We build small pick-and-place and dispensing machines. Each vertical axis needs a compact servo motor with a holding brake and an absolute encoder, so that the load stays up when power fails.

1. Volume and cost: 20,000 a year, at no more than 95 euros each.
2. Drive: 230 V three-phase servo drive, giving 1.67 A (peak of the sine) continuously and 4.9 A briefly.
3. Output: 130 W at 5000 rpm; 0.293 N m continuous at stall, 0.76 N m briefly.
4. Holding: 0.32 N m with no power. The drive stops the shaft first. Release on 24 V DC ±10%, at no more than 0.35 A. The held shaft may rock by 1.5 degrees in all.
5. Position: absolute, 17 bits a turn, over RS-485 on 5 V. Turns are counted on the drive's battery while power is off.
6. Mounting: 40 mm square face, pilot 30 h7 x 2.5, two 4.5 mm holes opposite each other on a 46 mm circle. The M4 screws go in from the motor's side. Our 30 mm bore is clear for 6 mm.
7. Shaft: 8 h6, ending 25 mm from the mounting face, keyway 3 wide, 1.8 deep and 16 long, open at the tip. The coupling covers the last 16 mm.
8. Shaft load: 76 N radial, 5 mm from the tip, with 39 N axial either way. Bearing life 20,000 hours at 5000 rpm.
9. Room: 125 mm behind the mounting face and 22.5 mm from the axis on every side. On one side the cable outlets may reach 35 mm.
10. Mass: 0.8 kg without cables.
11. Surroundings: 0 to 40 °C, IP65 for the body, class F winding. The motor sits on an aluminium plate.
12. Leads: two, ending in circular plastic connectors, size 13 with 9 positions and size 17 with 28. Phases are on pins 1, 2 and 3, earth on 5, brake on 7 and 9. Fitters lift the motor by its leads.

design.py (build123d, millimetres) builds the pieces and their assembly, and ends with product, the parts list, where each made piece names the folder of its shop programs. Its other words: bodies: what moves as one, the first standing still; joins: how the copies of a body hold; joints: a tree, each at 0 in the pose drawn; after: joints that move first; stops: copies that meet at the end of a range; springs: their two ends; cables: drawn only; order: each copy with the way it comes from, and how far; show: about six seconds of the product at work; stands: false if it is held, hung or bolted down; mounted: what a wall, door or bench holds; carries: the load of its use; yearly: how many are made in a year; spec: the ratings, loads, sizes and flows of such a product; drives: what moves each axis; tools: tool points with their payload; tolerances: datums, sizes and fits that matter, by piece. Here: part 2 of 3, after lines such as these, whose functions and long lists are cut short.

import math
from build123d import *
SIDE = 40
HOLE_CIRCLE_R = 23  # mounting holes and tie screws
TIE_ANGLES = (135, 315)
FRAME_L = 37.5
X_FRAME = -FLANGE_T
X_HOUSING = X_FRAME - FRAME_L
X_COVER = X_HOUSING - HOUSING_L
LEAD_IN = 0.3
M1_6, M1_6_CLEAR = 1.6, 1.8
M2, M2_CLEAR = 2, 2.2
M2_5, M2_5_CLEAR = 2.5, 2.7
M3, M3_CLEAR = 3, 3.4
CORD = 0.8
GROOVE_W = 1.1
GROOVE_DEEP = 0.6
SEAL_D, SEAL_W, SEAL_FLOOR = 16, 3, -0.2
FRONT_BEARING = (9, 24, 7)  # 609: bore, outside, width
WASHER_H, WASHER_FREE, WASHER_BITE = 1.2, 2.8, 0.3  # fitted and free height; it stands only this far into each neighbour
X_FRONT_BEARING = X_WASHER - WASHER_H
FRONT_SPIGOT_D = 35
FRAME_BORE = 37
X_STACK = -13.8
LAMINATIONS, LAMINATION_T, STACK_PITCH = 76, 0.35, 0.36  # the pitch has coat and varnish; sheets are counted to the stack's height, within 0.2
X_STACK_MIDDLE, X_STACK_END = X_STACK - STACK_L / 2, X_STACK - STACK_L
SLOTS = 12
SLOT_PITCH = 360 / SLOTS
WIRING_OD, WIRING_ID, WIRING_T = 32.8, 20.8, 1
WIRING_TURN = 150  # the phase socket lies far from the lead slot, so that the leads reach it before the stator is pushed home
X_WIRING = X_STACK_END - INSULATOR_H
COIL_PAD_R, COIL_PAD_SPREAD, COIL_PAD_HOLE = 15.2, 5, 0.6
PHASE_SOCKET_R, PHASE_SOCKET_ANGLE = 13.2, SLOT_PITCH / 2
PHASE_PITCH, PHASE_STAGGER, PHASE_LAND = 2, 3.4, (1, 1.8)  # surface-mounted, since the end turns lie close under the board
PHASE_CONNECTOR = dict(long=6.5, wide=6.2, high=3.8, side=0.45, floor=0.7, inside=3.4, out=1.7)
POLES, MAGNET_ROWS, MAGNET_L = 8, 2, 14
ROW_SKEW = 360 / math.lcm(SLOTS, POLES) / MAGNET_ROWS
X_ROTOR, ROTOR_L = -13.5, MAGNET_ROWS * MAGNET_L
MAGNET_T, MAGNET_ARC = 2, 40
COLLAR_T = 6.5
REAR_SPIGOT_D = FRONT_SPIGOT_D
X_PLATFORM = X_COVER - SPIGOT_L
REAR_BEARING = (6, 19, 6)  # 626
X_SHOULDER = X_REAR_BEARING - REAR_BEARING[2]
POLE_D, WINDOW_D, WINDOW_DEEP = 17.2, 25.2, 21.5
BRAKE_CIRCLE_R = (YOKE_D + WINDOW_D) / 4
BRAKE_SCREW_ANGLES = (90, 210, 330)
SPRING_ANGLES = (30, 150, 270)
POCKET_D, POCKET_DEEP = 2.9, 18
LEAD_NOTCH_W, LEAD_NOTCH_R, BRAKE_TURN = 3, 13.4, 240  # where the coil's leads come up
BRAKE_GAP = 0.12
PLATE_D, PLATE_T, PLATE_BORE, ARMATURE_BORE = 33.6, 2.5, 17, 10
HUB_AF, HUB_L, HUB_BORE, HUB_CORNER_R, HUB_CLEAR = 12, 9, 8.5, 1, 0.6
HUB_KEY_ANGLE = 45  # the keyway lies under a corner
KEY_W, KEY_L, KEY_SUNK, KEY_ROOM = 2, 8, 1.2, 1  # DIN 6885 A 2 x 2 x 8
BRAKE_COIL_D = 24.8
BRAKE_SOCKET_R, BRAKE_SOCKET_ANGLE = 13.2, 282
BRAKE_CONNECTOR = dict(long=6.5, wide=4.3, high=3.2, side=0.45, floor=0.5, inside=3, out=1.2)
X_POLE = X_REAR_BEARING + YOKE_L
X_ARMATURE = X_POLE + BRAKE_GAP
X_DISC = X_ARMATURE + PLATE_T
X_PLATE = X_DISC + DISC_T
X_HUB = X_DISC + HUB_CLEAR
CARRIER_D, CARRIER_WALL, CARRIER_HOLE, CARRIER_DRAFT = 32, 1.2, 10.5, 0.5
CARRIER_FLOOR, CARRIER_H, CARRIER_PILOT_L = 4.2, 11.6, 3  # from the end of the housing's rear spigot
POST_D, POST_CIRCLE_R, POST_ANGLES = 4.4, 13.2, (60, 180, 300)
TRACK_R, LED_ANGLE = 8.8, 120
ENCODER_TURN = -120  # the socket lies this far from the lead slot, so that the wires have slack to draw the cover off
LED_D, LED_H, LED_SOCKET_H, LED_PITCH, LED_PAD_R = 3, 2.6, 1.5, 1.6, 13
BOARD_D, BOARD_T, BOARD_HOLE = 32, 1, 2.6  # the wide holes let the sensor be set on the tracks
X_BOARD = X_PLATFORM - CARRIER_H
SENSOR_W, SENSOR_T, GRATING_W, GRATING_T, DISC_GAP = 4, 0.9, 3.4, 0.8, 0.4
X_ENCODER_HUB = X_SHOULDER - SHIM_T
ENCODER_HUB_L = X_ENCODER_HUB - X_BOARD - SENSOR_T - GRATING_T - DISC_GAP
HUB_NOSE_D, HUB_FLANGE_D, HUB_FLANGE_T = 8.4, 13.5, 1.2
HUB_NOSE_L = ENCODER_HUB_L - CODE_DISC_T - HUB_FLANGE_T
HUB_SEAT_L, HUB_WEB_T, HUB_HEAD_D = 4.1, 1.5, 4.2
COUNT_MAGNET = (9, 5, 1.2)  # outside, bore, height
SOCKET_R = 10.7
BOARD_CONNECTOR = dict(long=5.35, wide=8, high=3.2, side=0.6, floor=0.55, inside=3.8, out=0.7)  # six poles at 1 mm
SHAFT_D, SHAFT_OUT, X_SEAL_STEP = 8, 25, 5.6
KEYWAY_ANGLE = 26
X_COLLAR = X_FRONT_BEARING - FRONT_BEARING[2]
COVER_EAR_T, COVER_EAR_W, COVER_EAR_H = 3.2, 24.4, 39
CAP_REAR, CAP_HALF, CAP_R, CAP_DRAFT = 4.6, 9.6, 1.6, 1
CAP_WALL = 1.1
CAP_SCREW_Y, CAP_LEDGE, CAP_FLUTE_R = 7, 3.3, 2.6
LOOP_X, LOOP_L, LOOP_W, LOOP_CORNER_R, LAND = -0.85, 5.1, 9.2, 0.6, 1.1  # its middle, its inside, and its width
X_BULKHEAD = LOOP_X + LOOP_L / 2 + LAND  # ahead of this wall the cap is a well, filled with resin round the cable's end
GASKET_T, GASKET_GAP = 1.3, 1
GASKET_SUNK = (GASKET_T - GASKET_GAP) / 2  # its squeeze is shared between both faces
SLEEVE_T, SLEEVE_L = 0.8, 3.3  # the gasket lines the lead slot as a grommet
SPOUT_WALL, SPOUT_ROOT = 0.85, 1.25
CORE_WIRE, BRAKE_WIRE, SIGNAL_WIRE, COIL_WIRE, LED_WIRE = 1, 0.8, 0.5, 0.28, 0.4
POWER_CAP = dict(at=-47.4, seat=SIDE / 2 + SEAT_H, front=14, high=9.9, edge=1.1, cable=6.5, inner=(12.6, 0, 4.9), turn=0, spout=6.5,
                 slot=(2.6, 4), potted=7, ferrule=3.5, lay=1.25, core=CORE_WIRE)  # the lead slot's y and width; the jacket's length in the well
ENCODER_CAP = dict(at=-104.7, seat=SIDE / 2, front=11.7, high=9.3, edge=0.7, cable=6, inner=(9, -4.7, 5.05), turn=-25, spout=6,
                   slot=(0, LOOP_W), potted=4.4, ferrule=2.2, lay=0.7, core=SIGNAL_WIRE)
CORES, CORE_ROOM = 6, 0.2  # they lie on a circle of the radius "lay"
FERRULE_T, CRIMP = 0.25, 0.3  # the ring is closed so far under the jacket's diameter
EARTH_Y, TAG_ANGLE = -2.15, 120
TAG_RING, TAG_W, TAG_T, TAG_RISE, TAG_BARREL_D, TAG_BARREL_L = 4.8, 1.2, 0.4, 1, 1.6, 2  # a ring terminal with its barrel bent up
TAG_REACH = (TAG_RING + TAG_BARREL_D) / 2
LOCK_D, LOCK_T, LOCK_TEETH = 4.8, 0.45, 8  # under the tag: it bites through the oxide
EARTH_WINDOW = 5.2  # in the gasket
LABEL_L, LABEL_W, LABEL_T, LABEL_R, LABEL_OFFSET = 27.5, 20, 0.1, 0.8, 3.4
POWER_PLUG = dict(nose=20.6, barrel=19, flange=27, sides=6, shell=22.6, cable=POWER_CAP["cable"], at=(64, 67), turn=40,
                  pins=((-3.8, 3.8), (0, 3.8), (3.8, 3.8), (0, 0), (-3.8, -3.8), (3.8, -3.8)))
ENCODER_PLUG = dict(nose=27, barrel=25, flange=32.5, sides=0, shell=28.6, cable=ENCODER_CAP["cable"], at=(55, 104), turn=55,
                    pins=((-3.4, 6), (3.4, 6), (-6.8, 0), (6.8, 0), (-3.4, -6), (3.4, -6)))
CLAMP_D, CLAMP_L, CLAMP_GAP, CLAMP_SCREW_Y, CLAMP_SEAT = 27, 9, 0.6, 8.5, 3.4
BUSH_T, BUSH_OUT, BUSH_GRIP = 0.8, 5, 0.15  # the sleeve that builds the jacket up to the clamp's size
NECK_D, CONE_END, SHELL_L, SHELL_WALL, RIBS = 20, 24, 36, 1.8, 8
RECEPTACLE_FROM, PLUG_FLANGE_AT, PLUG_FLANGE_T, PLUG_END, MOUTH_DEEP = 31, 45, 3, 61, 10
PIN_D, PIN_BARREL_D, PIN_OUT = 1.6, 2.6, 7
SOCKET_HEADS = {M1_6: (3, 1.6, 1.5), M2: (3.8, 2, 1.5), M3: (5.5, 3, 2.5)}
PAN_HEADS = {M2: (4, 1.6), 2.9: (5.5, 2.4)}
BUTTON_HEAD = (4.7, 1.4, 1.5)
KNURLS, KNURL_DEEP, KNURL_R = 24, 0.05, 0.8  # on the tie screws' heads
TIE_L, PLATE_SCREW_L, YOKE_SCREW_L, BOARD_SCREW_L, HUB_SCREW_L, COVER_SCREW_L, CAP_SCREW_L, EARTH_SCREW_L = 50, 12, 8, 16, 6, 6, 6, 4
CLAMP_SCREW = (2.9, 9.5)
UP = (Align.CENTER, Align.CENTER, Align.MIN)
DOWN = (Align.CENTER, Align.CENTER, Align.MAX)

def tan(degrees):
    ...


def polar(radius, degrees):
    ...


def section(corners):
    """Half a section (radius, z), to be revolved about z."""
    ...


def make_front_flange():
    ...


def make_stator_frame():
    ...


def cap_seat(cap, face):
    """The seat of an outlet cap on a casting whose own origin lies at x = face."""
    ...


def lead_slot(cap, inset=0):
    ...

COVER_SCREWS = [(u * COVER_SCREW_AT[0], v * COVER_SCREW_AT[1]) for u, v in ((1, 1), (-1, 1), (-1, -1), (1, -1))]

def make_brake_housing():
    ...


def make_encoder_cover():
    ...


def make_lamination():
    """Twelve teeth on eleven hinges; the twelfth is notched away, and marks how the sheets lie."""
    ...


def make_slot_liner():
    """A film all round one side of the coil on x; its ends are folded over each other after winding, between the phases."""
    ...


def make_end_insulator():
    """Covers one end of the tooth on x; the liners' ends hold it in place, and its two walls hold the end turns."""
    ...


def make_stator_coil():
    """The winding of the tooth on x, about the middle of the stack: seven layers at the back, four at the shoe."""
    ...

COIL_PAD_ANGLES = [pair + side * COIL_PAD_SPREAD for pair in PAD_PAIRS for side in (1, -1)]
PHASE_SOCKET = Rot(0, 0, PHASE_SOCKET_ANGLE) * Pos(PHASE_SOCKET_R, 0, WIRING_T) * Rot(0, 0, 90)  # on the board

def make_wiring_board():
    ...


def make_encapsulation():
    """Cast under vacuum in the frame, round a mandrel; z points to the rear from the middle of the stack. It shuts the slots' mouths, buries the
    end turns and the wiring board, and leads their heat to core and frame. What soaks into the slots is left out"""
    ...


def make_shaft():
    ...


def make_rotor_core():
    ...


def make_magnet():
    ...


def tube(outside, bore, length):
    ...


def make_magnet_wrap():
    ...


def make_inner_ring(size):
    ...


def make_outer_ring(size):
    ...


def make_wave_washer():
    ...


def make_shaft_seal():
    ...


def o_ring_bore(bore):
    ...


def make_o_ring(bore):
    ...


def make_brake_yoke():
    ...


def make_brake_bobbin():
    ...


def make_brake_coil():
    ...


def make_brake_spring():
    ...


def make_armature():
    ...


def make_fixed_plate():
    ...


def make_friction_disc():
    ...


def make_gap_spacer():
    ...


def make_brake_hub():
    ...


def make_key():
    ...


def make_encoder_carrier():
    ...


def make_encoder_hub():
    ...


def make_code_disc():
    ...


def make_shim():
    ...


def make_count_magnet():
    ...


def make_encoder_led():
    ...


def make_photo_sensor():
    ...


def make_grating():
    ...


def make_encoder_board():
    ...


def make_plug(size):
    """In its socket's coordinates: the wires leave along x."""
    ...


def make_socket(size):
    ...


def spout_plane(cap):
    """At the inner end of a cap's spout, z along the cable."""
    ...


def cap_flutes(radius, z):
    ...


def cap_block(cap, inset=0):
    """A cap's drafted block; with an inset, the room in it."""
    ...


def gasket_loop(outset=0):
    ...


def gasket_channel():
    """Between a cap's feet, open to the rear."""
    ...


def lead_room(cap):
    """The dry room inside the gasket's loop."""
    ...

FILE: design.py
def cap_well(cap):
    """The room for the cable's end, between bulkhead and spout."""
    with BuildPart() as well:
        add(cap_block(cap, CAP_WALL))
        extrude(cap_flutes(CAP_FLUTE_R + CAP_WALL, 0), amount=cap["high"], taper=-CAP_DRAFT, mode=Mode.SUBTRACT)
        split(bisect_by=Plane(cap["inner"], z_dir=(*polar(1, cap["turn"]), tan(CAP_DRAFT))), keep=Keep.BOTTOM)
        split(bisect_by=Plane((X_BULKHEAD, 0, 0), z_dir=(1, 0, -tan(CAP_DRAFT))))
    return well.part


def well_length(cap):
    """Along the cable, from the spout back to the bulkhead."""
    return (cap["inner"][0] - X_BULKHEAD) / polar(1, cap["turn"])[0]


def core_passage(cap):
    """The pin that opens the bulkhead for the cores, in line with the spout."""
    with BuildPart() as pin:
        with Locations(spout_plane(cap)):
            Cylinder(cap["lay"] + cap["core"] / 2 + CORE_ROOM, well_length(cap) + 2 * LAND, align=DOWN)
    return pin.part


def outlet_cap(cap):
    bore = cap["cable"] / 2
    with BuildPart() as shell:
        add(cap_block(cap))
        with Locations(spout_plane(cap)):
            Cone(bore + SPOUT_ROOT, bore + SPOUT_WALL, cap["spout"], align=UP)
        for room in (gasket_channel(), lead_room(cap), cap_well(cap), core_passage(cap)):
            add(room, mode=Mode.SUBTRACT)
        with Locations(spout_plane(cap).offset(-0.2)):
            Cone(bore, bore + 0.07, cap["spout"] + 0.2, align=UP, mode=Mode.SUBTRACT)
        extrude(cap_flutes(CAP_FLUTE_R, CAP_LEDGE), amount=cap["high"], taper=-CAP_DRAFT, mode=Mode.SUBTRACT)
        with Locations((0, CAP_SCREW_Y), (0, -CAP_SCREW_Y)):
            Cone(M2_CLEAR / 2 + 0.07, M2_CLEAR / 2, CAP_LEDGE, align=UP, mode=Mode.SUBTRACT)
    return shell.part


def make_power_cap():
    return outlet_cap(POWER_CAP)


def make_encoder_cap():
    return outlet_cap(ENCODER_CAP)


def cap_gasket(cap):
    with BuildPart() as gasket:
        extrude(gasket_loop(LAND), amount=GASKET_T)
        extrude(lead_slot(cap), amount=-SLEEVE_L)
        extrude(lead_slot(cap, SLEEVE_T), amount=SLEEVE_L, both=True, mode=Mode.SUBTRACT)
    return gasket.part


def make_power_gasket():
    with BuildPart() as gasket:
        add(cap_gasket(POWER_CAP))
        with BuildSketch():
            with Locations((LOOP_X, (EARTH_WINDOW - LOOP_W) / 2)):
                RectangleRounded(LOOP_L, EARTH_WINDOW, LOOP_CORNER_R)  # round the earth tag
        extrude(amount=GASKET_T, mode=Mode.SUBTRACT)
    return gasket.part


def make_encoder_gasket():
    return cap_gasket(ENCODER_CAP)


def make_ferrule(cap):
    return tube(cap["cable"] - CRIMP + 2 * FERRULE_T, cap["cable"] - CRIMP, cap["ferrule"])


def core_places(cap):
    return [polar(cap["lay"], 360 * (k + 0.5) / CORES) for k in range(CORES)]


def make_potting(cap):
    """Fills the well. It bonds to the jacket ahead of the clamp ring, locks the ring in, and seals and anchors each core"""
    jacket_end = spout_plane(cap).offset(-cap["potted"])
    with BuildPart() as potting:
        add(cap_well(cap))
        split(bisect_by=Plane.XY.offset(GASKET_GAP))
        with Locations(jacket_end):
            Cylinder((cap["cable"] - CRIMP) / 2 + FERRULE_T, cap["ferrule"], align=UP, mode=Mode.SUBTRACT)
            Cylinder(cap["cable"] / 2, 2 * cap["potted"], align=UP, mode=Mode.SUBTRACT)
            with Locations(*core_places(cap)):
                Cylinder(cap["core"] / 2, well_length(cap), align=DOWN, mode=Mode.SUBTRACT)
    return potting.part


def make_earth_tag():
    with BuildPart() as tag:
        with BuildSketch():
            Circle(TAG_RING / 2)
            Rectangle(TAG_RING / 2 + TAG_T, TAG_W, align=(Align.MIN, Align.CENTER))
            Circle(M2_5_CLEAR / 2, mode=Mode.SUBTRACT)
        extrude(amount=TAG_T)
        with Locations(((TAG_RING + TAG_T) / 2, 0)):
            Box(TAG_T, TAG_W, TAG_RISE + TAG_T, align=UP)
        with Locations((TAG_REACH, 0, TAG_RISE)):
            add(tube(TAG_BARREL_D, CORE_WIRE, TAG_BARREL_L))
    return tag.part


def make_toothed_washer():
    with BuildPart() as washer:
        with BuildSketch():
            Circle(LOCK_D / 2)
            Circle(M2_5_CLEAR / 2, mode=Mode.SUBTRACT)
            with PolarLocations(LOCK_D / 2, LOCK_TEETH):
                Rectangle(1, 0.6, mode=Mode.SUBTRACT)
        extrude(amount=LOCK_T)
    return washer.part


def make_label():
    with BuildPart() as label:
        with BuildSketch():
            RectangleRounded(LABEL_L, LABEL_W, LABEL_R)
        extrude(amount=LABEL_T)
    return label.part


CLAMP_SCREWS = [Plane((side * CLAMP_SCREW_Y, CLAMP_SEAT, CLAMP_L / 2), z_dir=(0, 1, 0)) for side in (-1, 1)]


def clamp_ring(plug):
    rim, bore = CLAMP_D / 2, plug["cable"] / 2 + BUSH_T - BUSH_GRIP
    return section([(bore, 1.5), (rim - 5, 1.5), (rim - 4.5, 0), (rim - 3, 0), (rim - 2.5, 1.5), (rim, 1.5, 0.8), (rim, CLAMP_L), (bore, CLAMP_L)])


def make_cable_sleeve(plug):
    return tube(plug["cable"] + 2 * BUSH_T, plug["cable"], BUSH_OUT + CLAMP_L)


def make_backshell(plug):
    shell, barrel = plug["shell"] / 2, plug["barrel"] / 2
    with BuildPart() as back:
        revolve(clamp_ring(plug), Axis.Z)
        split(bisect_by=Plane.XZ.offset(CLAMP_GAP / 2))
        revolve(section([(NECK_D / 2 - SHELL_WALL, CLAMP_L), (NECK_D / 2, CLAMP_L), (shell, CONE_END), (shell, SHELL_L - 1.5), (shell + 0.8, SHELL_L - 1.5),
                         (shell + 0.8, SHELL_L), (barrel, SHELL_L), (barrel, CONE_END)]), Axis.Z)
        with BuildSketch(Plane.XY.offset(CONE_END)):
            with PolarLocations(shell, RIBS, 180 / RIBS):
                Circle(0.75)
        extrude(amount=SHELL_L - CONE_END - 1.5)
        with Locations(*CLAMP_SCREWS):
            Cylinder(0.38 * CLAMP_SCREW[0], CLAMP_SCREW[1] + 1, align=DOWN, mode=Mode.SUBTRACT)
    return back.part


def make_clamp_saddle(plug):
    with BuildPart() as saddle:
        revolve(clamp_ring(plug), Axis.Z)
        split(bisect_by=Plane.XZ.offset(-CLAMP_GAP / 2), keep=Keep.BOTTOM)
        with Locations(*CLAMP_SCREWS):
            Cylinder(CLAMP_SCREW[0] / 2 + 0.15, CLAMP_SEAT, align=DOWN, mode=Mode.SUBTRACT)
            Cylinder(PAN_HEADS[CLAMP_SCREW[0]][0] / 2 + 0.2, CLAMP_D / 2, align=UP, mode=Mode.SUBTRACT)
    return saddle.part


def make_receptacle(plug):
    nose, barrel, mouth = plug["nose"] / 2, plug["barrel"] / 2, plug["nose"] / 2 - 2.2
    thread = [p for z in (PLUG_END - 8.5, PLUG_END - 5) for p in ((nose, z), (nose - 0.9, z + 0.4), (nose - 0.9, z + 1.4), (nose, z + 1.8))]
    with BuildPart() as body:
        revolve(section([(0, RECEPTACLE_FROM), (barrel, RECEPTACLE_FROM), (barrel, SHELL_L), (nose, SHELL_L), *thread, (nose, PLUG_END, 0.8),
                         (mouth, PLUG_END), (mouth, PLUG_END - MOUTH_DEEP), (0, PLUG_END - MOUTH_DEEP)]), Axis.Z)
        with BuildSketch(Plane.XY.offset(PLUG_FLANGE_AT)):
            if plug["sides"]:
                RegularPolygon(plug["flange"] / 2, plug["sides"], rotation=30)
            else:
                Circle(plug["flange"] / 2)
        extrude(amount=PLUG_FLANGE_T)
        with BuildSketch(Plane.XY.offset(PLUG_END)):
            with PolarLocations(mouth, 5, 90):
                Rectangle(1.6, 2)  # keyways
        extrude(amount=-MOUTH_DEEP, mode=Mode.SUBTRACT)
        with Locations(*[(u, v, RECEPTACLE_FROM) for u, v in plug["pins"]]):
            Cylinder(PIN_BARREL_D / 2, PLUG_END, align=UP, mode=Mode.SUBTRACT)
    return body.part


def make_contact_pin():
    length = PLUG_END - MOUTH_DEEP - RECEPTACLE_FROM
    with BuildPart() as pin:
        Cylinder(PIN_BARREL_D / 2, length, align=UP)
        Cylinder(PIN_D / 2, length + PIN_OUT, align=UP)
        fillet(pin.edges().group_by(Axis.Z)[-1], 0.6)
    return pin.part


def make_socket_screw(d, length):
    across, high, key = SOCKET_HEADS[d]
    with BuildPart() as screw:
        Cylinder(across / 2, high, align=UP)
        Cylinder(d / 2, length, align=DOWN)
        chamfer(screw.edges().group_by(Axis.Z)[-1] + screw.edges().group_by(Axis.Z)[0], 0.1 * d)
        with BuildSketch(Plane.XY.offset(high)):
            RegularPolygon(key / 2, 6, major_radius=False)
        extrude(amount=-0.55 * high, mode=Mode.SUBTRACT)
    return screw.part


def make_tie_screw():
    with BuildPart() as screw:
        add(make_socket_screw(M3, TIE_L))
        with BuildSketch(Plane.XY.offset(LEAD_IN)):
            with PolarLocations(SOCKET_HEADS[M3][0] / 2 - KNURL_DEEP + KNURL_R, KNURLS):
                Circle(KNURL_R)
        extrude(amount=SOCKET_HEADS[M3][1], mode=Mode.SUBTRACT)
    return screw.part


def make_earth_screw():
    across, high, key = BUTTON_HEAD
    with BuildPart() as screw:
        Cylinder(across / 2, high, align=UP)
        fillet(screw.edges().group_by(Axis.Z)[-1], 0.85 * high)
        Cylinder(M2_5 / 2, EARTH_SCREW_L, align=DOWN)
        chamfer(screw.edges().group_by(Axis.Z)[0], 0.12 * M2_5)
        with BuildSketch(Plane.XY.offset(high)):
            RegularPolygon(key / 2, 6, major_radius=False)
        extrude(amount=-0.7 * high, mode=Mode.SUBTRACT)
    return screw.part


def make_pan_screw(d, length):
    across, high = PAN_HEADS[d]
    with BuildPart() as screw:
        Cylinder(across / 2, high, align=UP)
        fillet(screw.edges().group_by(Axis.Z)[-1], 0.55 * high)
        Cylinder(d / 2, length, align=DOWN)
        chamfer(screw.edges().group_by(Axis.Z)[0], 0.12 * d)
        with BuildSketch(Plane.XY.offset(high)):
            Rectangle(d, d / 4)
            Rectangle(d / 4, d)
        extrude(amount=-0.6 * high, mode=Mode.SUBTRACT)
    return screw.part


# ---------------------------------------------------------------- Places

AXIS_Z = SIDE / 2
MOTOR = Location(Plane((0, 0, AXIS_Z), x_dir=(0, 1, 0), z_dir=(1, 0, 0)))


def forward(x, angle=0, radius=0):
    """On the motor's axis or round it, z toward the shaft's tip."""
    return MOTOR * Rot(0, 0, angle) * Pos(radius, 0, x)


def rearward(x, angle=0, radius=0):
    return forward(x, angle, radius) * Rot(180, 0, 0)


def on_seat(cap):
    return MOTOR * Location(cap_seat(cap, 0))


def on_floor(plug):
    return Location(Plane((*plug["at"], plug["flange"] / 2), x_dir=(*polar(1, plug["turn"] + 90), 0), z_dir=(*polar(1, plug["turn"]), 0)))


def ferrule_place(cap):
    return on_seat(cap) * Location(spout_plane(cap).offset(-cap["potted"]))


BOARD = rearward(X_BOARD, ENCODER_TURN)
SENSOR = BOARD * Rot(0, 0, LED_ANGLE) * Pos(TRACK_R, 0, 0)
LED = rearward(X_PLATFORM - CARRIER_FLOOR - CARRIER_WALL, ENCODER_TURN) * Rot(0, 0, LED_ANGLE) * Pos(TRACK_R, 0, 0)
BOARD_SOCKET = BOARD * Pos(SOCKET_R, 0, BOARD_T)
WIRING = rearward(X_WIRING, WIRING_TURN)
BRAKE_SOCKET = forward(X_PLATE + PLATE_T, BRAKE_SOCKET_ANGLE, BRAKE_SOCKET_R) * Rot(0, 0, 90)
EARTH = on_seat(POWER_CAP) * Pos(LOOP_X, EARTH_Y, LOCK_T) * Rot(0, 0, TAG_ANGLE)
TEETH = [k * SLOT_PITCH for k in range(SLOTS)]
CAPS = (POWER_CAP, ENCODER_CAP)
PLUGS = (POWER_PLUG, ENCODER_PLUG)
X_LABEL = X_FRAME - FRAME_L / 2

if __name__ == "__main__":
    lamination, liner, insulator, coil, magnet = make_lamination(), make_slot_liner(), make_end_insulator(), make_stator_coil(), make_magnet()
    spring, spacer, label, pin = make_brake_spring(), make_gap_spacer(), make_label(), make_contact_pin()
    tie_screw, plate_screw = make_tie_screw(), make_socket_screw(M2, PLATE_SCREW_L)
    yoke_screw, board_screw = make_socket_screw(M2, YOKE_SCREW_L), make_socket_screw(M2, BOARD_SCREW_L)
    cover_screw, cap_screw, clamp_screw = make_socket_screw(M1_6, COVER_SCREW_L), make_pan_screw(M2, CAP_SCREW_L), make_pan_screw(*CLAMP_SCREW)
    assembly = Compound(children=[
        forward(0) * make_front_flange(),  # Front flange-1
        forward(X_FRAME) * make_stator_frame(),  # Stator frame-1
        forward(X_HOUSING) * make_brake_housing(),  # Brake housing-1
        forward(X_COVER) * make_encoder_cover(),  # Encoder cover-1
        *[forward(X_STACK - k * STACK_PITCH - LAMINATION_T) * lamination for k in range(LAMINATIONS)],  # Stator lamination
        *[side(X_STACK_MIDDLE, a) * liner for side in (forward, rearward) for a in TEETH],  # Slot liner
        *[end(x, a) * insulator for end, x in ((forward, X_STACK), (rearward, X_STACK_END)) for a in TEETH],  # End insulator
        *[forward(X_STACK_MIDDLE, a) * coil for a in TEETH],  # Stator coil
        WIRING * make_wiring_board(),  # Wiring board-1
        WIRING * PHASE_SOCKET * make_socket(PHASE_CONNECTOR),  # Phase socket-1
        WIRING * PHASE_SOCKET * make_plug(PHASE_CONNECTOR),  # Phase plug-1
        rearward(X_STACK_MIDDLE, WIRING_TURN) * make_encapsulation(),  # Winding encapsulation-1
        forward(0, KEYWAY_ANGLE) * make_shaft(),  # Shaft-1
        forward(X_ROTOR) * make_rotor_core(),  # Rotor core-1
        *[forward(X_ROTOR - row * MAGNET_L, k * 360 / POLES + row * ROW_SKEW - MAGNET_ARC / 2) * magnet for row in range(MAGNET_ROWS) for k in range(POLES)],  # Rotor magnet
        forward(X_ROTOR - ROTOR_L) * make_magnet_wrap(),  # Magnet wrap-1
        forward(X_COLLAR) * make_inner_ring(FRONT_BEARING),  # Front bearing inner ring-1
        forward(X_COLLAR) * make_outer_ring(FRONT_BEARING),  # Front bearing outer ring-1
        forward(X_SHOULDER) * make_inner_ring(REAR_BEARING),  # Rear bearing inner ring-1
        forward(X_SHOULDER) * make_outer_ring(REAR_BEARING),  # Rear bearing outer ring-1
        forward(X_FRONT_BEARING - WASHER_BITE) * make_wave_washer(),  # Wave spring washer-1
        forward(SEAL_FLOOR) * make_shaft_seal(),  # Shaft seal-1
        forward(X_FRAME - GROOVE_W + CORD / 2) * make_o_ring(FRONT_SPIGOT_D),  # Flange O-ring-1
        forward(X_HOUSING + GROOVE_W - CORD / 2) * make_o_ring(FRAME_BORE),  # Housing O-ring-1
        forward(X_COVER - GROOVE_W + CORD / 2) * make_o_ring(REAR_SPIGOT_D),  # Cover O-ring-1
        forward(X_POLE, BRAKE_TURN) * make_brake_yoke(),  # Brake yoke-1
        forward(X_POLE - WINDOW_DEEP, BRAKE_TURN) * make_brake_bobbin(),  # Brake bobbin-1
        forward(X_POLE - WINDOW_DEEP) * make_brake_coil(),  # Brake coil-1
        *[forward(X_POLE - POCKET_DEEP, a, BRAKE_CIRCLE_R) * spring for a in SPRING_ANGLES],  # Brake spring
        *[forward(X_POLE, a, BRAKE_CIRCLE_R) * spacer for a in BRAKE_SCREW_ANGLES],  # Gap spacer
        forward(X_ARMATURE, BRAKE_TURN) * make_armature(),  # Brake armature-1
        forward(X_DISC, KEYWAY_ANGLE - HUB_KEY_ANGLE) * make_friction_disc(),  # Friction disc-1
        forward(X_PLATE, BRAKE_TURN) * make_fixed_plate(),  # Fixed plate-1
        BRAKE_SOCKET * make_socket(BRAKE_CONNECTOR),  # Brake socket-1
        BRAKE_SOCKET * make_plug(BRAKE_CONNECTOR),  # Brake plug-1
        forward(X_HUB, KEYWAY_ANGLE - HUB_KEY_ANGLE) * make_brake_hub(),  # Brake hub-1
        forward(X_HUB + HUB_L / 2, KEYWAY_ANGLE, HUB_BORE / 2 - KEY_SUNK) * Rot(0, 90, 0) * make_key(),  # Hub key-1
        rearward(X_PLATFORM, ENCODER_TURN) * make_encoder_carrier(),  # Encoder carrier-1
        LED * make_encoder_led(),  # Encoder LED-1
        rearward(X_SHOULDER) * make_shim(),  # Encoder shim-1
        rearward(X_ENCODER_HUB) * make_encoder_hub(),  # Encoder hub-1
        rearward(X_ENCODER_HUB - HUB_NOSE_L - HUB_FLANGE_T) * make_code_disc(),  # Code disc-1
        rearward(X_ENCODER_HUB - ENCODER_HUB_L + COUNT_MAGNET[2]) * make_count_magnet(),  # Turn-count magnet-1
        BOARD * make_encoder_board(),  # Encoder board-1
        SENSOR * make_photo_sensor(),  # Photo sensor-1
        SENSOR * Pos(0, 0, -SENSOR_T) * make_grating(),  # Fixed grating-1
        BOARD_SOCKET * make_socket(BOARD_CONNECTOR),  # Board socket-1
        BOARD_SOCKET * make_plug(BOARD_CONNECTOR),  # Board plug-1
        on_seat(POWER_CAP) * Pos(0, 0, -GASKET_SUNK) * make_power_gasket(),  # Power grommet gasket-1
        on_seat(POWER_CAP) * make_power_cap(),  # Power cap-1
        ferrule_place(POWER_CAP) * make_ferrule(POWER_CAP),  # Power cord clamp ring-1
        on_seat(POWER_CAP) * make_potting(POWER_CAP),  # Power cable seal-1
        on_seat(ENCODER_CAP) * Pos(0, 0, -GASKET_SUNK) * make_encoder_gasket(),  # Encoder grommet gasket-1
        on_seat(ENCODER_CAP) * make_encoder_cap(),  # Encoder cap-1
        ferrule_place(ENCODER_CAP) * make_ferrule(ENCODER_CAP),  # Encoder cord clamp ring-1
        on_seat(ENCODER_CAP) * make_potting(ENCODER_CAP),  # Encoder cable seal-1
        EARTH * Pos(0, 0, -LOCK_T) * make_toothed_washer(),  # Toothed lock washer-1
        EARTH * make_earth_tag(),  # Earth tag-1
        EARTH * Pos(0, 0, TAG_T) * make_earth_screw(),  # Earth screw-1
        Pos(X_LABEL, -LABEL_OFFSET, SIDE) * label,  # Rating label-1
        Pos(X_LABEL, -SIDE / 2, AXIS_Z + LABEL_OFFSET) * Rot(90, 0, 0) * label,  # Rating label-2
        *[rearward(X_HOUSING - COLLAR_T, a, HOLE_CIRCLE_R) * tie_screw for a in TIE_ANGLES],  # Tie screw, thread lock
        *[forward(X_PLATE + PLATE_T, a, BRAKE_CIRCLE_R) * plate_screw for a in BRAKE_SCREW_ANGLES],  # Plate screw, thread lock
        *[rearward(X_PLATFORM, a, BRAKE_CIRCLE_R) * yoke_screw for a in BRAKE_SCREW_ANGLES],  # Yoke screw, thread lock
        *[rearward(X_BOARD - BOARD_T, a, POST_CIRCLE_R) * board_screw for a in POST_ANGLES],  # Board screw, thread lock
        rearward(X_ENCODER_HUB - HUB_SEAT_L - HUB_WEB_T) * make_socket_screw(M2, HUB_SCREW_L),  # Hub screw, thread lock-1
        *[rearward(X_COVER - COVER_EAR_T) * Pos(u, v, 0) * cover_screw for u, v in COVER_SCREWS],  # Cover screw, thread lock
        *[on_seat(cap) * Pos(0, side * CAP_SCREW_Y, CAP_LEDGE) * cap_screw for cap in CAPS for side in (-1, 1)],  # Cap screw, thread lock
        on_floor(POWER_PLUG) * make_receptacle(POWER_PLUG),  # Power connector-1
        on_floor(POWER_PLUG) * make_backshell(POWER_PLUG),  # Power backshell-1
        on_floor(POWER_PLUG) * make_clamp_saddle(POWER_PLUG),  # Power cable clamp-1
        on_floor(POWER_PLUG) * Pos(0, 0, -BUSH_OUT) * make_cable_sleeve(POWER_PLUG),  # Power cable sleeve-1

        on_floor(ENCODER_PLUG) * make_receptacle(ENCODER_PLUG),  # Feedback connector-1
        on_floor(ENCODER_PLUG) * make_backshell(ENCODER_PLUG),  # Feedback backshell-1
        on_floor(ENCODER_PLUG) * make_clamp_saddle(ENCODER_PLUG),  # Feedback cable clamp-1
        on_floor(ENCODER_PLUG) * Pos(0, 0, -BUSH_OUT) * make_cable_sleeve(ENCODER_PLUG),  # Feedback cable sleeve-1
        *[on_floor(POWER_PLUG) * Pos(u, v, RECEPTACLE_FROM) * pin for u, v in POWER_PLUG["pins"]],  # Power contact
        *[on_floor(ENCODER_PLUG) * Pos(u, v, RECEPTACLE_FROM) * pin for u, v in ENCODER_PLUG["pins"]],  # Feedback contact
        *[on_floor(plug) * Location(seat) * clamp_screw for plug in PLUGS for seat in CLAMP_SCREWS],  # Clamp screw
    ])


# ---------------------------------------------------------------- Product

def copies(name, count):
    return [f"{name}-{k + 1}" for k in range(count)]


def way(place, at=(0, 0, 0), along=None):
    """A point of a cable, given in the coordinates of a place."""
    point = (place * Pos(*at)).position
    heading = [list(((place * Pos(*at) * Pos(*along)).position - point).normalized())] if along else []
    return ["stator", list(point), *heading]


def wire(d, finish, *points):
    return {"d": d, "finish": finish, "through": list(points)}


POWER_SEAT, ENCODER_SEAT = on_seat(POWER_CAP), on_seat(ENCODER_CAP)
SLACK_R, SLACK_PITCH, SLACK_BEND = 15.7, 0.6, 1.7  # the slack of the signal wires lies along the cover's wall, in two rows of three
POWER_RUN = ((-17.5, 26.8, 21), (-3.5, 30.5, 23), (8.5, 35, 24), (21, 41, 25), (35, 47, 22))
ENCODER_RUN = ((-80, 25.8, 32.3), (-65.5, 29, 35.5), (-46, 33.5, 37.5), (-27.5, 37, 38), (-11.5, 40.5, 38.5), (3, 46.5, 39.5), (17.5, 57.5, 41), (34, 72, 33))
POWER_COLOURS = ("red plastic", "white plastic", "black plastic", "green plastic", "yellow plastic", "blue plastic")  # U, V, W, earth and the brake's pair
POWER_LAY = (5, 1, 4, 0, 3, 2)  # the place of each in the jacket
SLEEVE_LAY = ((-2.05, 2.6), (-1.2, 2), (-1.15, 3.1), None, (-0.1, 3), (-0.15, 2.15))  # and in the grommet
SIGNAL_COLOURS = ("red plastic", "black plastic", "brown plastic", "blue plastic", "white plastic", "grey plastic")  # 5 V, common, battery, data pair and shield
SIGNAL_LAY = (1, 0, 2, 5, 3, 4)


def stations(cap, run, plug):
    """Places along a lead from its cap to its connector, z along it."""
    start, end = ferrule_place(cap), on_floor(plug)
    first, last = start * Pos(0, 0, cap["potted"] + cap["spout"]), end * Pos(0, 0, -BUSH_OUT)
    points = [first.position, *map(Vector, run), last.position]
    between = [Location(Plane(at, x_dir=Vector(0, 0, 1).cross(after - before), z_dir=after - before)) for before, at, after in zip(points, points[1:], points[2:])]
    return [start, first, *between, last, end * Pos(0, 0, CLAMP_L + 2)]


POWER_LEAD, ENCODER_LEAD = stations(POWER_CAP, POWER_RUN, POWER_PLUG), stations(ENCODER_CAP, ENCODER_RUN, ENCODER_PLUG)


def along_lead(lead, at=(0, 0)):
    return [way(station, (*at, 0), (0, 0, 1)) for station in lead]


def through_cable(cap, lead, place):
    """From the cap's bulkhead through resin and jacket."""
    at = core_places(cap)[place]
    return [way(lead[0], (*at, cap["potted"] - well_length(cap)), (0, 0, 1)), *along_lead(lead, at)]


def plug_end(place, size, across):
    return way(place, (size["long"] / 2 + size["out"], across, size["high"] / 2), (1, 0, 0))


def round_axis(radius, degrees, x, turning):
    return way(MOTOR, (*polar(radius, degrees), x), (*polar(1, degrees + 90 * turning), 0))


def through_grommet(k):
    return [way(POWER_SEAT, (*SLEEVE_LAY[k], z), (0, 0, 1)) for z in (-SLEEVE_L, GASKET_GAP)]


def power_core(k, d, *start):
    """A core from its terminal in the motor through the jacket to its pin."""
    pin = way(on_floor(POWER_PLUG), (*POWER_PLUG["pins"][k], RECEPTACLE_FROM), (0, 0, 1))
    return wire(d, POWER_COLOURS[k], *start, *through_cable(POWER_CAP, POWER_LEAD, POWER_LAY[k]), pin)


def phase_core(k):
    """From the phase plug back round the shaft, twisting from side by side to one behind the other."""
    across, x = (k - 1) * PHASE_PITCH, POWER_CAP["at"] + LOOP_X + (k - 1) * CORE_WIRE
    run = [round_axis(PHASE_SOCKET_R - across * share, a, x, -1) for share, a in ((0.8, 85), (0.5, 55), (0, 15))]
    return power_core(k, CORE_WIRE, plug_end(WIRING * PHASE_SOCKET, PHASE_CONNECTOR, across), *run, *through_grommet(k))


def brake_lead(side):
    """From the coil up the lead slot to the brake's socket."""
    notch, size = forward(0, BRAKE_TURN), BRAKE_CONNECTOR
    rise = [way(notch, (BRAKE_CIRCLE_R + 0.4, side, x), (0, 0, 1)) for x in (X_POLE - 3, X_PLATE + 1.2)]
    return wire(BRAKE_WIRE, POWER_COLOURS[4 + (side > 0)], way(notch, (BRAKE_COIL_D / 2, side, X_POLE - 6), (1, 0, 0)), *rise,
                way(BRAKE_SOCKET, (-size["long"] / 2, side, size["high"] / 2), (1, 0, 0)))


def signal_core(k):
    """A core from the board's plug, round the cover's wall and through the jacket to its pin."""
    row, level, across = k // 3, (k % 3 - 1) * SLACK_PITCH, 0.7 * (k - 2.5)
    radius, height = SLACK_R + row * SLACK_PITCH, BOARD_T + BOARD_CONNECTOR["high"] / 2 + level
    leaves = math.degrees((k - 2.5 - SLACK_BEND - row * SLACK_PITCH) / radius)
    loop = [way(BOARD, (*polar(radius, a), height), (*polar(1, a - 90), 0)) for a in (leaves, ENCODER_TURN * 0.35, ENCODER_TURN * 0.6)]
    slot = [way(ENCODER_SEAT, (X_BOARD - height - ENCODER_CAP["at"], across + SLACK_BEND, (row - 1.5) * SLACK_PITCH - SLEEVE_L - SLACK_BEND), (0, -1, 0)),
            *[way(ENCODER_SEAT, (LOOP_X - SLACK_PITCH - level, across, z), (0, 0, 1)) for z in (-SLEEVE_L, GASKET_T)]]
    pin = way(on_floor(ENCODER_PLUG), (*ENCODER_PLUG["pins"][k], RECEPTACLE_FROM), (0, 0, 1))
    return wire(SIGNAL_WIRE, SIGNAL_COLOURS[k], plug_end(BOARD_SOCKET, BOARD_CONNECTOR, k - 2.5), *loop, *slot, *through_cable(ENCODER_CAP, ENCODER_LEAD, SIGNAL_LAY[k]), pin)


jackets = [wire(cap["cable"], "black rubber", *along_lead(lead)) for cap, lead in zip(CAPS, (POWER_LEAD, ENCODER_LEAD))]
coil_ends = [wire(COIL_WIRE, "copper", *[way(WIRING, (*polar(COIL_PAD_R, a), z), (0, 0, 1)) for z in (-1.2, WIRING_T / 2)]) for a in COIL_PAD_ANGLES]
phase_leads = [phase_core(k) for k in range(3)]
earth_lead = power_core(3, CORE_WIRE, way(EARTH, (TAG_REACH, 0, TAG_RISE + TAG_BARREL_L / 2), (0, 0, 1)), way(POWER_SEAT, (-1, 0.2, 5.2)))
brake_leads = [lead for k, side in ((4, -0.6), (5, 0.6))
               for lead in (brake_lead(side), power_core(k, BRAKE_WIRE, plug_end(BRAKE_SOCKET, BRAKE_CONNECTOR, side),
                                                         round_axis(12.6 - side, 325, X_PLATE + PLATE_T + 3.6, 1), *through_grommet(k)))]
signal_leads = [signal_core(k) for k in range(CORES)]
led_leads = [wire(LED_WIRE, "tinned", way(LED, (1.2, v, 0.5), (1, 0, 0)), way(LED, (LED_PAD_R - TRACK_R, v, 2.8), (0, 0, 1)),
                  way(SENSOR, (LED_PAD_R - TRACK_R, v, BOARD_T / 2), (0, 0, 1))) for v in (-LED_PITCH / 2, LED_PITCH / 2)]

FRONT, REAR, OUT = [1, 0, 0], [-1, 0, 0], [0, 1, 0]
STACK, COILS, MAGNETS = copies("Stator lamination", LAMINATIONS), copies("Stator coil", SLOTS), copies("Rotor magnet", MAGNET_ROWS * POLES)
LINERS, INSULATORS = copies("Slot liner", 2 * SLOTS), copies("End insulator", 2 * SLOTS)
CLAMPING, OUTLETS = copies("Clamp screw", 4), ("Power", "Encoder")
POWER_UNIT = "circular plastic connector CPC 13-9, free receptacle with crimp pins and cable clamp, 600 V 13 A"
FEEDBACK_UNIT = "circular plastic connector CPC 17-28, free receptacle with crimp pins and cable clamp"
BOARD_UNIT = "keyed wire-to-board connector Pico-Clasp, 6 poles, 1 A, 105 C"
PHASE_UNIT = "keyed wire-to-board connector, surface-mount, 3 poles at 2 mm with staggered tails, 300 V 5 A, 150 C"
BRAKE_UNIT = "keyed wire-to-wire connector, 2 poles, 125 V 1 A, 125 C"


def put(names, side=None, travel=15, **more):
    step = {"put": [names] if isinstance(names, str) else names, **more}
    return {**step, "from": list(side), "travel": travel} if side else step


def connector_steps(name, plug, screws):
    unit = [f"{name} connector-1", f"{name} backshell-1", f"{name} cable clamp-1", *copies(f"{name} contact", len(plug["pins"]))]
    return [put(unit, (0, 0, 1), 40), put(f"{name} cable sleeve-1", (*polar(-1, plug["turn"]), 0)), put(screws, (0, 0, 1), 20)]


def made(folder, material, finish, **more):
    return {"folder": folder, "material": material, "finish": finish, **more}


def bought(name, material, finish, grams, **more):
    return {"bought": name, "material": material, "finish": finish, "grams": grams, **more}


K5 = [0, 0.006]  # the bearing seats: k5 begins one micron over the nominal size


def fit(diameter, z, size):
    return {"at": [-diameter / 2, 0, z], "size": size, "ra": 0.8}


def held(datums, *features):
    return {"general": "ISO 2768-mK", "datums": [list(point) for point in datums], "features": list(features)}


def face(radius, z, band):
    return {"at": [-radius, 0, z], "place": band}


def thickness(radius, z, band, *more):
    return held([(-radius, 0, 0)], face(radius, z, band), *more)


def gland(bore, z):
    """The floor of an O-ring's groove."""
    return {"at": [GROOVE_DEEP - bore / 2, 0, z], "size": "js8"}


def flats(across, z, band):
    return [{"at": [*polar(across / 2, a), z], "place": band} for a in (0, 90, 180, 270)]


product = {
    "name": "AC servo motor with holding brake, 40 mm frame, 130 W",
    "yearly": 20000,
    "pieces": {
        "Front flange": made("front_flange", "aluminium A380", "aluminium"),
        "Stator frame": made("stator_frame", "aluminium 6063-T6", "black paint"),
        "Brake housing": made("brake_housing", "aluminium A380", "cast aluminium"),
        "Encoder cover": made("encoder_cover", "aluminium A380", "cast aluminium"),
        "Stator lamination": made("stator_lamination", "electrical steel M270-35A", "steel"),
        "Slot liner": made("slot_liner", "PET", "white plastic"),  # a class F polyester film
        "End insulator": made("end_insulator", "PPS-GF40", "beige plastic"),
        "Stator coil": bought("enamelled copper winding wire 0.28, class F, 78 turns, 1.54 ohms", "copper", "copper", 3),
        "Wiring board": made("wiring_board", "FR4", "green"),
        "Phase socket": bought(PHASE_UNIT, "PPS-GF40", "ivory plastic", 0.2),
        "Phase plug": bought(PHASE_UNIT, "PPS-GF40", "white plastic", 0.12),
        "Winding encapsulation": bought("filled epoxy potting compound, class F, 0.8 W/mK, a shot of 4 ml", "epoxy", "black plastic", 6),
        "Shaft": made("shaft", "steel C45", "bright steel"),
        "Rotor core": made("rotor_core", "free-cutting steel 11SMnPb30", "steel"),
        "Rotor magnet": bought("neodymium arc magnet N42SH, 19 x 15 x 14, 40 degrees", "neodymium", "nickel", 1.25),
        "Magnet wrap": bought("glass-fibre banding tape with epoxy, class H, 0.15", "glass fibre", "amber plastic", 0.4),
        "Front bearing inner ring": {"bought": "BEARING 609"},
        "Front bearing outer ring": {"bought": "BEARING 609"},
        "Rear bearing inner ring": {"bought": "BEARING 626"},
        "Rear bearing outer ring": {"bought": "BEARING 626"},
        "Wave spring washer": bought(f"gap-type wave spring washer for bearing 609, 23.6 x 19.6 x 0.25, free height {WASHER_FREE}, 26 N at {WASHER_H}",
                                     "spring steel", "bright steel", 0.27, flexible=True),
        "Shaft seal": bought("rotary shaft seal 9 x 16 x 3, NBR", "rubber NBR", "black rubber", 0.6),
        "Flange O-ring": {"bought": f"ORING {o_ring_bore(FRONT_SPIGOT_D)}x{CORD}"},
        "Housing O-ring": {"bought": f"ORING {o_ring_bore(FRAME_BORE)}x{CORD}"},
        "Cover O-ring": {"bought": f"ORING {o_ring_bore(REAR_SPIGOT_D)}x{CORD}"},
        "Brake yoke": made("brake_yoke", "sintered steel", "zinc steel"),  # soft-magnetic iron powder
        "Brake bobbin": made("brake_bobbin", "PPS-GF40", "beige plastic"),
        "Brake coil": bought("enamelled copper winding wire 0.16, class F, 1560 turns, 93 ohms, coil of the 0.32 N m brake, 24 V 6.2 W", "copper", "copper", 19.5),
        "Brake spring": made("brake_spring", "spring steel", "bright steel"),
        "Gap spacer": made("gap_spacer", "free-cutting steel 11SMnPb30", "steel"),
        "Brake armature": made("brake_armature", "steel DC01", "zinc steel"),
        "Friction disc": made("friction_disc", "bakelite", "dark brown plastic"),  # a phenolic brake lining with fibre and friction fillers, friction 0.4
        "Fixed plate": made("fixed_plate", "steel DC01", "zinc steel"),
        "Brake socket": bought(BRAKE_UNIT, "PA6-GF30 V0", "ivory plastic", 0.1),
        "Brake plug": bought(BRAKE_UNIT, "PA6-GF30 V0", "white plastic", 0.06),
        "Brake hub": made("brake_hub", "sintered steel", "blackened steel"),
        "Hub key": bought("parallel key DIN6885 A 2 x 2 x 8, steel C45", "steel C45", "bright steel", 0.24),
        "Encoder carrier": made("encoder_carrier", "PPS-GF40", "black plastic"),
        "Encoder LED": bought("infrared LED 850 nm with collimating lens, 3 mm, 1.5 V 20 mA", "epoxy", "clear", 0.05),
        "Encoder shim": bought("precision shim washer 6 x 9 x 0.3, from a set of 0.05 to 0.6 in steps of 0.05", "stainless steel 304", "bright steel", 0.08),
        "Encoder hub": made("encoder_hub", "brass C360", "brass"),
        "Code disc": bought("absolute encoder code disc, chrome on glass, 21 x 11 x 1, 17 bit", "glass", "clear", 0.6),
        "Turn-count magnet": bought("ferrite ring magnet 9 x 5 x 1.2, magnetised across", "ferrite", "dark grey", 0.26),
        "Encoder board": made("encoder_board", "FR4", "green"),
        "Photo sensor": bought("photodiode array chip for absolute encoders, optical QFN 4 x 4, 3.3 V", "epoxy", "black plastic", 0.04),
        "Fixed grating": bought("encoder reticle, chrome on glass, 3.4 x 3.4 x 0.8", "glass", "clear", 0.02),
        "Board socket": bought(BOARD_UNIT, "PA6-GF30 V0", "ivory plastic", 0.15),
        "Board plug": bought(BOARD_UNIT, "PBT-GF30 V0", "white plastic", 0.08),
        "Power grommet gasket": made("power_gasket", "rubber NBR", "black rubber"),
        "Power cap": made("power_cap", "PBT-GF30 V0", "black plastic"),
        "Power cord clamp ring": bought("crimp ferrule 6.5 x 3.5, strain relief on the cable jacket", "brass", "tinned", 0.15),
        "Encoder grommet gasket": made("encoder_gasket", "rubber NBR", "black rubber"),
        "Encoder cap": made("encoder_cap", "PBT-GF30 V0", "black plastic"),
        "Encoder cord clamp ring": bought("crimp ferrule 6 x 2.2, strain relief on the cable jacket", "brass", "tinned", 0.09),
        "Power cable seal": bought("epoxy potting compound, class F, a shot of 0.9 ml", "epoxy", "black plastic", 1.1),
        "Encoder cable seal": bought("epoxy potting compound, class F, a shot of 0.6 ml", "epoxy", "black plastic", 0.7),
        "Earth tag": bought("crimp ring terminal M2.5, angled, for 0.25 mm2", "brass, tinned", "tinned", 0.07),
        "Toothed lock washer": bought("toothed lock washer for M2.5, 2.7 x 4.8 x 0.45", "spring steel", "zinc steel", 0.04),
        "Earth screw": {"bought": f"ISO7380 M2.5x{EARTH_SCREW_L}"},
        "Rating label": made("rating_label", "PET", "white plastic"),
        "Tie screw, thread lock": {"bought": f"ISO4762 M3x{TIE_L}", "finish": "nickel"},
        "Plate screw, thread lock": {"bought": f"ISO4762 M2x{PLATE_SCREW_L}"},
        "Yoke screw, thread lock": {"bought": f"ISO4762 M2x{YOKE_SCREW_L}"},
        "Board screw, thread lock": {"bought": f"ISO4762 M2x{BOARD_SCREW_L}"},
        "Hub screw, thread lock": {"bought": f"ISO4762 M2x{HUB_SCREW_L}"},
        "Cover screw, thread lock": {"bought": f"ISO4762 M1.6x{COVER_SCREW_L}", "finish": "nickel"},
        "Cap screw, thread lock": {"bought": f"ISO7045 M2x{CAP_SCREW_L}", "finish": "nickel"},
        # The shells have 9 and 28 cavities; only the six that carry a pin are drawn
        "Power connector": bought(POWER_UNIT, "PA6-GF30 V0", "black plastic", 8),
        "Power backshell": bought(POWER_UNIT, "PA6-GF30 V0", "black plastic", 7),
        "Power cable clamp": bought(POWER_UNIT, "PA6-GF30 V0", "black plastic", 2),
        "Feedback connector": bought(FEEDBACK_UNIT, "PA6-GF30 V0", "black plastic", 13),
        "Feedback backshell": bought(FEEDBACK_UNIT, "PA6-GF30 V0", "black plastic", 8),
        "Feedback cable clamp": bought(FEEDBACK_UNIT, "PA6-GF30 V0", "black plastic", 2),
        "Power cable sleeve": bought("rubber cable sleeve 6.5 x 0.8 x 14", "rubber CR", "black rubber", 0.3),
        "Feedback cable sleeve": bought("rubber cable sleeve 6 x 0.8 x 14", "rubber CR", "black rubber", 0.3),
        "Power contact": bought(POWER_UNIT, "brass", "gold", 0.4),
        "Feedback contact": bought(FEEDBACK_UNIT, "brass", "gold", 0.4),
        "Clamp screw": {"bought": f"TAPPING {CLAMP_SCREW[0]}x{CLAMP_SCREW[1]}", "finish": "zinc steel"},
    },
    "bodies": {
        "stator": ["Front flange-1"],
        # The friction disc also floats along its hub, by half the brake's gap
        "rotor": ["Shaft-1", "Rotor core-1", *MAGNETS, "Magnet wrap-1", "Front bearing inner ring-1", "Rear bearing inner ring-1", "Brake hub-1", "Hub key-1",
                  "Friction disc-1", "Encoder shim-1", "Encoder hub-1", "Code disc-1", "Turn-count magnet-1", "Hub screw, thread lock-1"],
        "armature": ["Brake armature-1"],
    },
    "joins": [
        *[[a, b, "glue"] for a, b in zip(STACK, STACK[1:])],  # self-bonding varnish
        *[[sheet, "Stator frame-1", "glue"] for sheet in STACK],  # cured hot, so that the frame shrinks onto the bond
        ["Winding encapsulation-1", "Stator frame-1", "glue"], *[[a, "Winding encapsulation-1", "glue"] for a in (*COILS, *INSULATORS, *LINERS, "Wiring board-1")],
        ["Phase socket-1", "Wiring board-1", "solder"], ["Brake socket-1", "Fixed plate-1", "glue"],
        ["Rotor core-1", "Shaft-1", "press"], ["Brake hub-1", "Shaft-1", "glue"],
        ["Front bearing inner ring-1", "Shaft-1", "press"], ["Rear bearing inner ring-1", "Shaft-1", "press"],  # by their k5 seats
        *[[m, "Rotor core-1", "glue"] for m in MAGNETS], *[["Magnet wrap-1", m, "glue"] for m in MAGNETS],
        ["Shaft seal-1", "Front flange-1", "press"],
        ["Brake bobbin-1", "Brake yoke-1", "glue"], ["Brake coil-1", "Brake bobbin-1", "linked"],
        ["Code disc-1", "Encoder hub-1", "glue"], ["Turn-count magnet-1", "Encoder hub-1", "glue"], ["Encoder LED-1", "Encoder carrier-1", "glue"],
        ["Photo sensor-1", "Encoder board-1", "solder"], ["Board socket-1", "Encoder board-1", "solder"], ["Fixed grating-1", "Photo sensor-1", "glue"],
        ["Rating label-1", "Stator frame-1", "glue"], ["Rating label-2", "Stator frame-1", "glue"],
        *[[f"{name} cable seal-1", f"{name} {piece}-1", "glue"] for name in OUTLETS for piece in ("cap", "cord clamp ring")],
        *[[f"{name} cable sleeve-1", f"{name} cable clamp-1", "clamp"] for name in ("Power", "Feedback")],
    ],
    "joints": [
        {"name": "brake release", "type": "slide", "on": "stator", "moves": "armature", "at": [X_ARMATURE, 0, AXIS_Z], "axis": REAR, "range": [0, BRAKE_GAP]},
        {"name": "shaft", "type": "hinge", "on": "stator", "moves": "rotor", "at": [0, 0, AXIS_Z], "axis": FRONT, "after": {"brake release": BRAKE_GAP}},
    ],
    "stops": [
        {"joint": "brake release", "at": 0, "between": ["Brake armature-1", "Friction disc-1"]},
        {"joint": "brake release", "at": BRAKE_GAP, "between": ["Brake armature-1", "Brake yoke-1"]},
    ],
    "springs": [{"copy": name, "from": way(forward(X_POLE - POCKET_DEEP, a, BRAKE_CIRCLE_R)), "to": ["armature", list(forward(X_ARMATURE, a, BRAKE_CIRCLE_R).position)]}
                for name, a in zip(copies("Brake spring", 3), SPRING_ANGLES)],
    "drives": [{"joint": "shaft", "by": [STACK[LAMINATIONS // 2], MAGNETS[0]], "rated": 0.293, "peak": 0.76, "speed": 5000 * 6, "brake": True}],
    "tools": [{"on": "Shaft-1", "at": [SHAFT_OUT - 5, 0, AXIS_Z], "payload_kg": 7.7}],
    # Rails, all from the separate drive, which also holds the fuses, the overload trip, the brake relay with its varistor, and the stop circuit:
    #   230 V three-phase PWM, 1.67 A peak lasting and 4.9 A briefly: power connector pins 1, 2, 3 > power cable > phase plug > wiring board > 12 coils in star
    #   earth: power connector pin 5 > power cable > ring terminal on the housing, under the power cap
    #   24 V DC, 0.26 A: power connector pins 7, 9 > power cable > brake plug > brake coil
    #   5 V DC, 0.1 A, and 3.6 V from the battery: feedback connector > feedback cable > encoder board, which feeds LED and sensor and sends RS-485 data back
    # The cores' crimped contacts pass through the grommet, and snap into their plugs inside the housing
    # The earth core has 10 mm to spare, folded under the cap, so that it is the last to part; the fold is left out
    "cables": [*jackets, *phase_leads, earth_lead, *brake_leads, *signal_leads, *led_leads, *coil_ends],
    "order": [
        # The stack is opened out on its hinges for winding, then closed round a mandrel; each plug is listed with its socket
        {"group": "board with socket", "steps": [put("Wiring board-1"), put(["Phase socket-1", "Phase plug-1"], REAR, 5)]},
        {"group": "wound core", "steps": [
            put(STACK[0]), *[put(sheet, REAR, 5) for sheet in STACK[1:]], put(LINERS[:SLOTS], REAR, 35), put(LINERS[SLOTS:], REAR, 35),
            put(INSULATORS[:SLOTS], FRONT, 5), put(INSULATORS[SLOTS:], REAR, 5), *[put(name, in_place="wound") for name in COILS], put("@board with socket", REAR, 5)]},
        {"group": "stator", "steps": [put("Stator frame-1"), put("@wound core", REAR, 40), put("Winding encapsulation-1", in_place="poured")]},
        {"group": "wound bobbin", "steps": [put("Brake bobbin-1"), put("Brake coil-1", in_place="wound")]},
        # The brake is screwed up on a square mandrel, so that its springs hold the disc on centre
        {"group": "brake", "steps": [
            put("Brake yoke-1"), put("@wound bobbin", FRONT, 22), put(copies("Brake spring", 3), FRONT, 20), put("Brake armature-1", FRONT), put(copies("Gap spacer", 3), FRONT),
            put("Friction disc-1", FRONT), put("Fixed plate-1", FRONT), put(copies("Plate screw, thread lock", 3), FRONT), put(["Brake socket-1", "Brake plug-1"], FRONT, 5)]},
        {"group": "rear end", "steps": [put("Brake housing-1"), put("Housing O-ring-1", FRONT, 5), put("Cover O-ring-1", REAR, 10)]},
        # The brake slides onto its hub in full view, and the rear bearing follows it
        {"group": "rotor", "steps": [
            put("Shaft-1"), put("Rotor core-1", REAR, 90), put(MAGNETS[:POLES], REAR, 90), put(MAGNETS[POLES:], REAR, 90), put("Magnet wrap-1", in_place="wound"),
            put("Hub key-1", (0, *polar(1, KEYWAY_ANGLE)), 8), put("Brake hub-1", REAR, 50), put("@brake", REAR, 50),
            put(["Rear bearing inner ring-1", "Rear bearing outer ring-1"], REAR)]},
        {"group": "front end", "steps": [put("Front flange-1"), put("Shaft seal-1", FRONT, 8), put("Flange O-ring-1", REAR, 5), put("Wave spring washer-1", REAR, 12)]},
        {"group": "carrier", "steps": [put("Encoder carrier-1"), put("Encoder LED-1", REAR, 10)]},
        {"group": "hub with magnet", "steps": [put("Encoder hub-1"), put("Turn-count magnet-1", REAR, 5)]},
        {"group": "board", "steps": [put("Encoder board-1"), put("Photo sensor-1", FRONT, 5), put("Fixed grating-1", FRONT, 5), put(["Board socket-1", "Board plug-1"], REAR, 5)]},
        *[{"group": f"{name} outlet", "steps": [put(f"{name} cap-1"), put(f"{name} cord clamp ring-1", (0, -1, 0), 12),
                                                put(f"{name} cable seal-1", in_place="poured")]} for name in OUTLETS],
        put("@rear end"), put("@rotor", FRONT, 60), put(copies("Yoke screw, thread lock", 3), REAR),
        put("Power grommet gasket-1", OUT), put("Toothed lock washer-1", OUT), put("Earth tag-1", OUT), put("Earth screw-1", OUT),
        put("@Power outlet", OUT), put(copies("Cap screw, thread lock", 4)[:2], OUT),
        # The shaft stands between centres while the stator is lowered over its magnets; the phase plug goes in 20 mm before it seats
        put("@stator", FRONT, 80), put(["Front bearing inner ring-1", "Front bearing outer ring-1"], FRONT, 40), put("@front end", FRONT, 40),
        put(copies("Tie screw, thread lock", 2), REAR, 55),
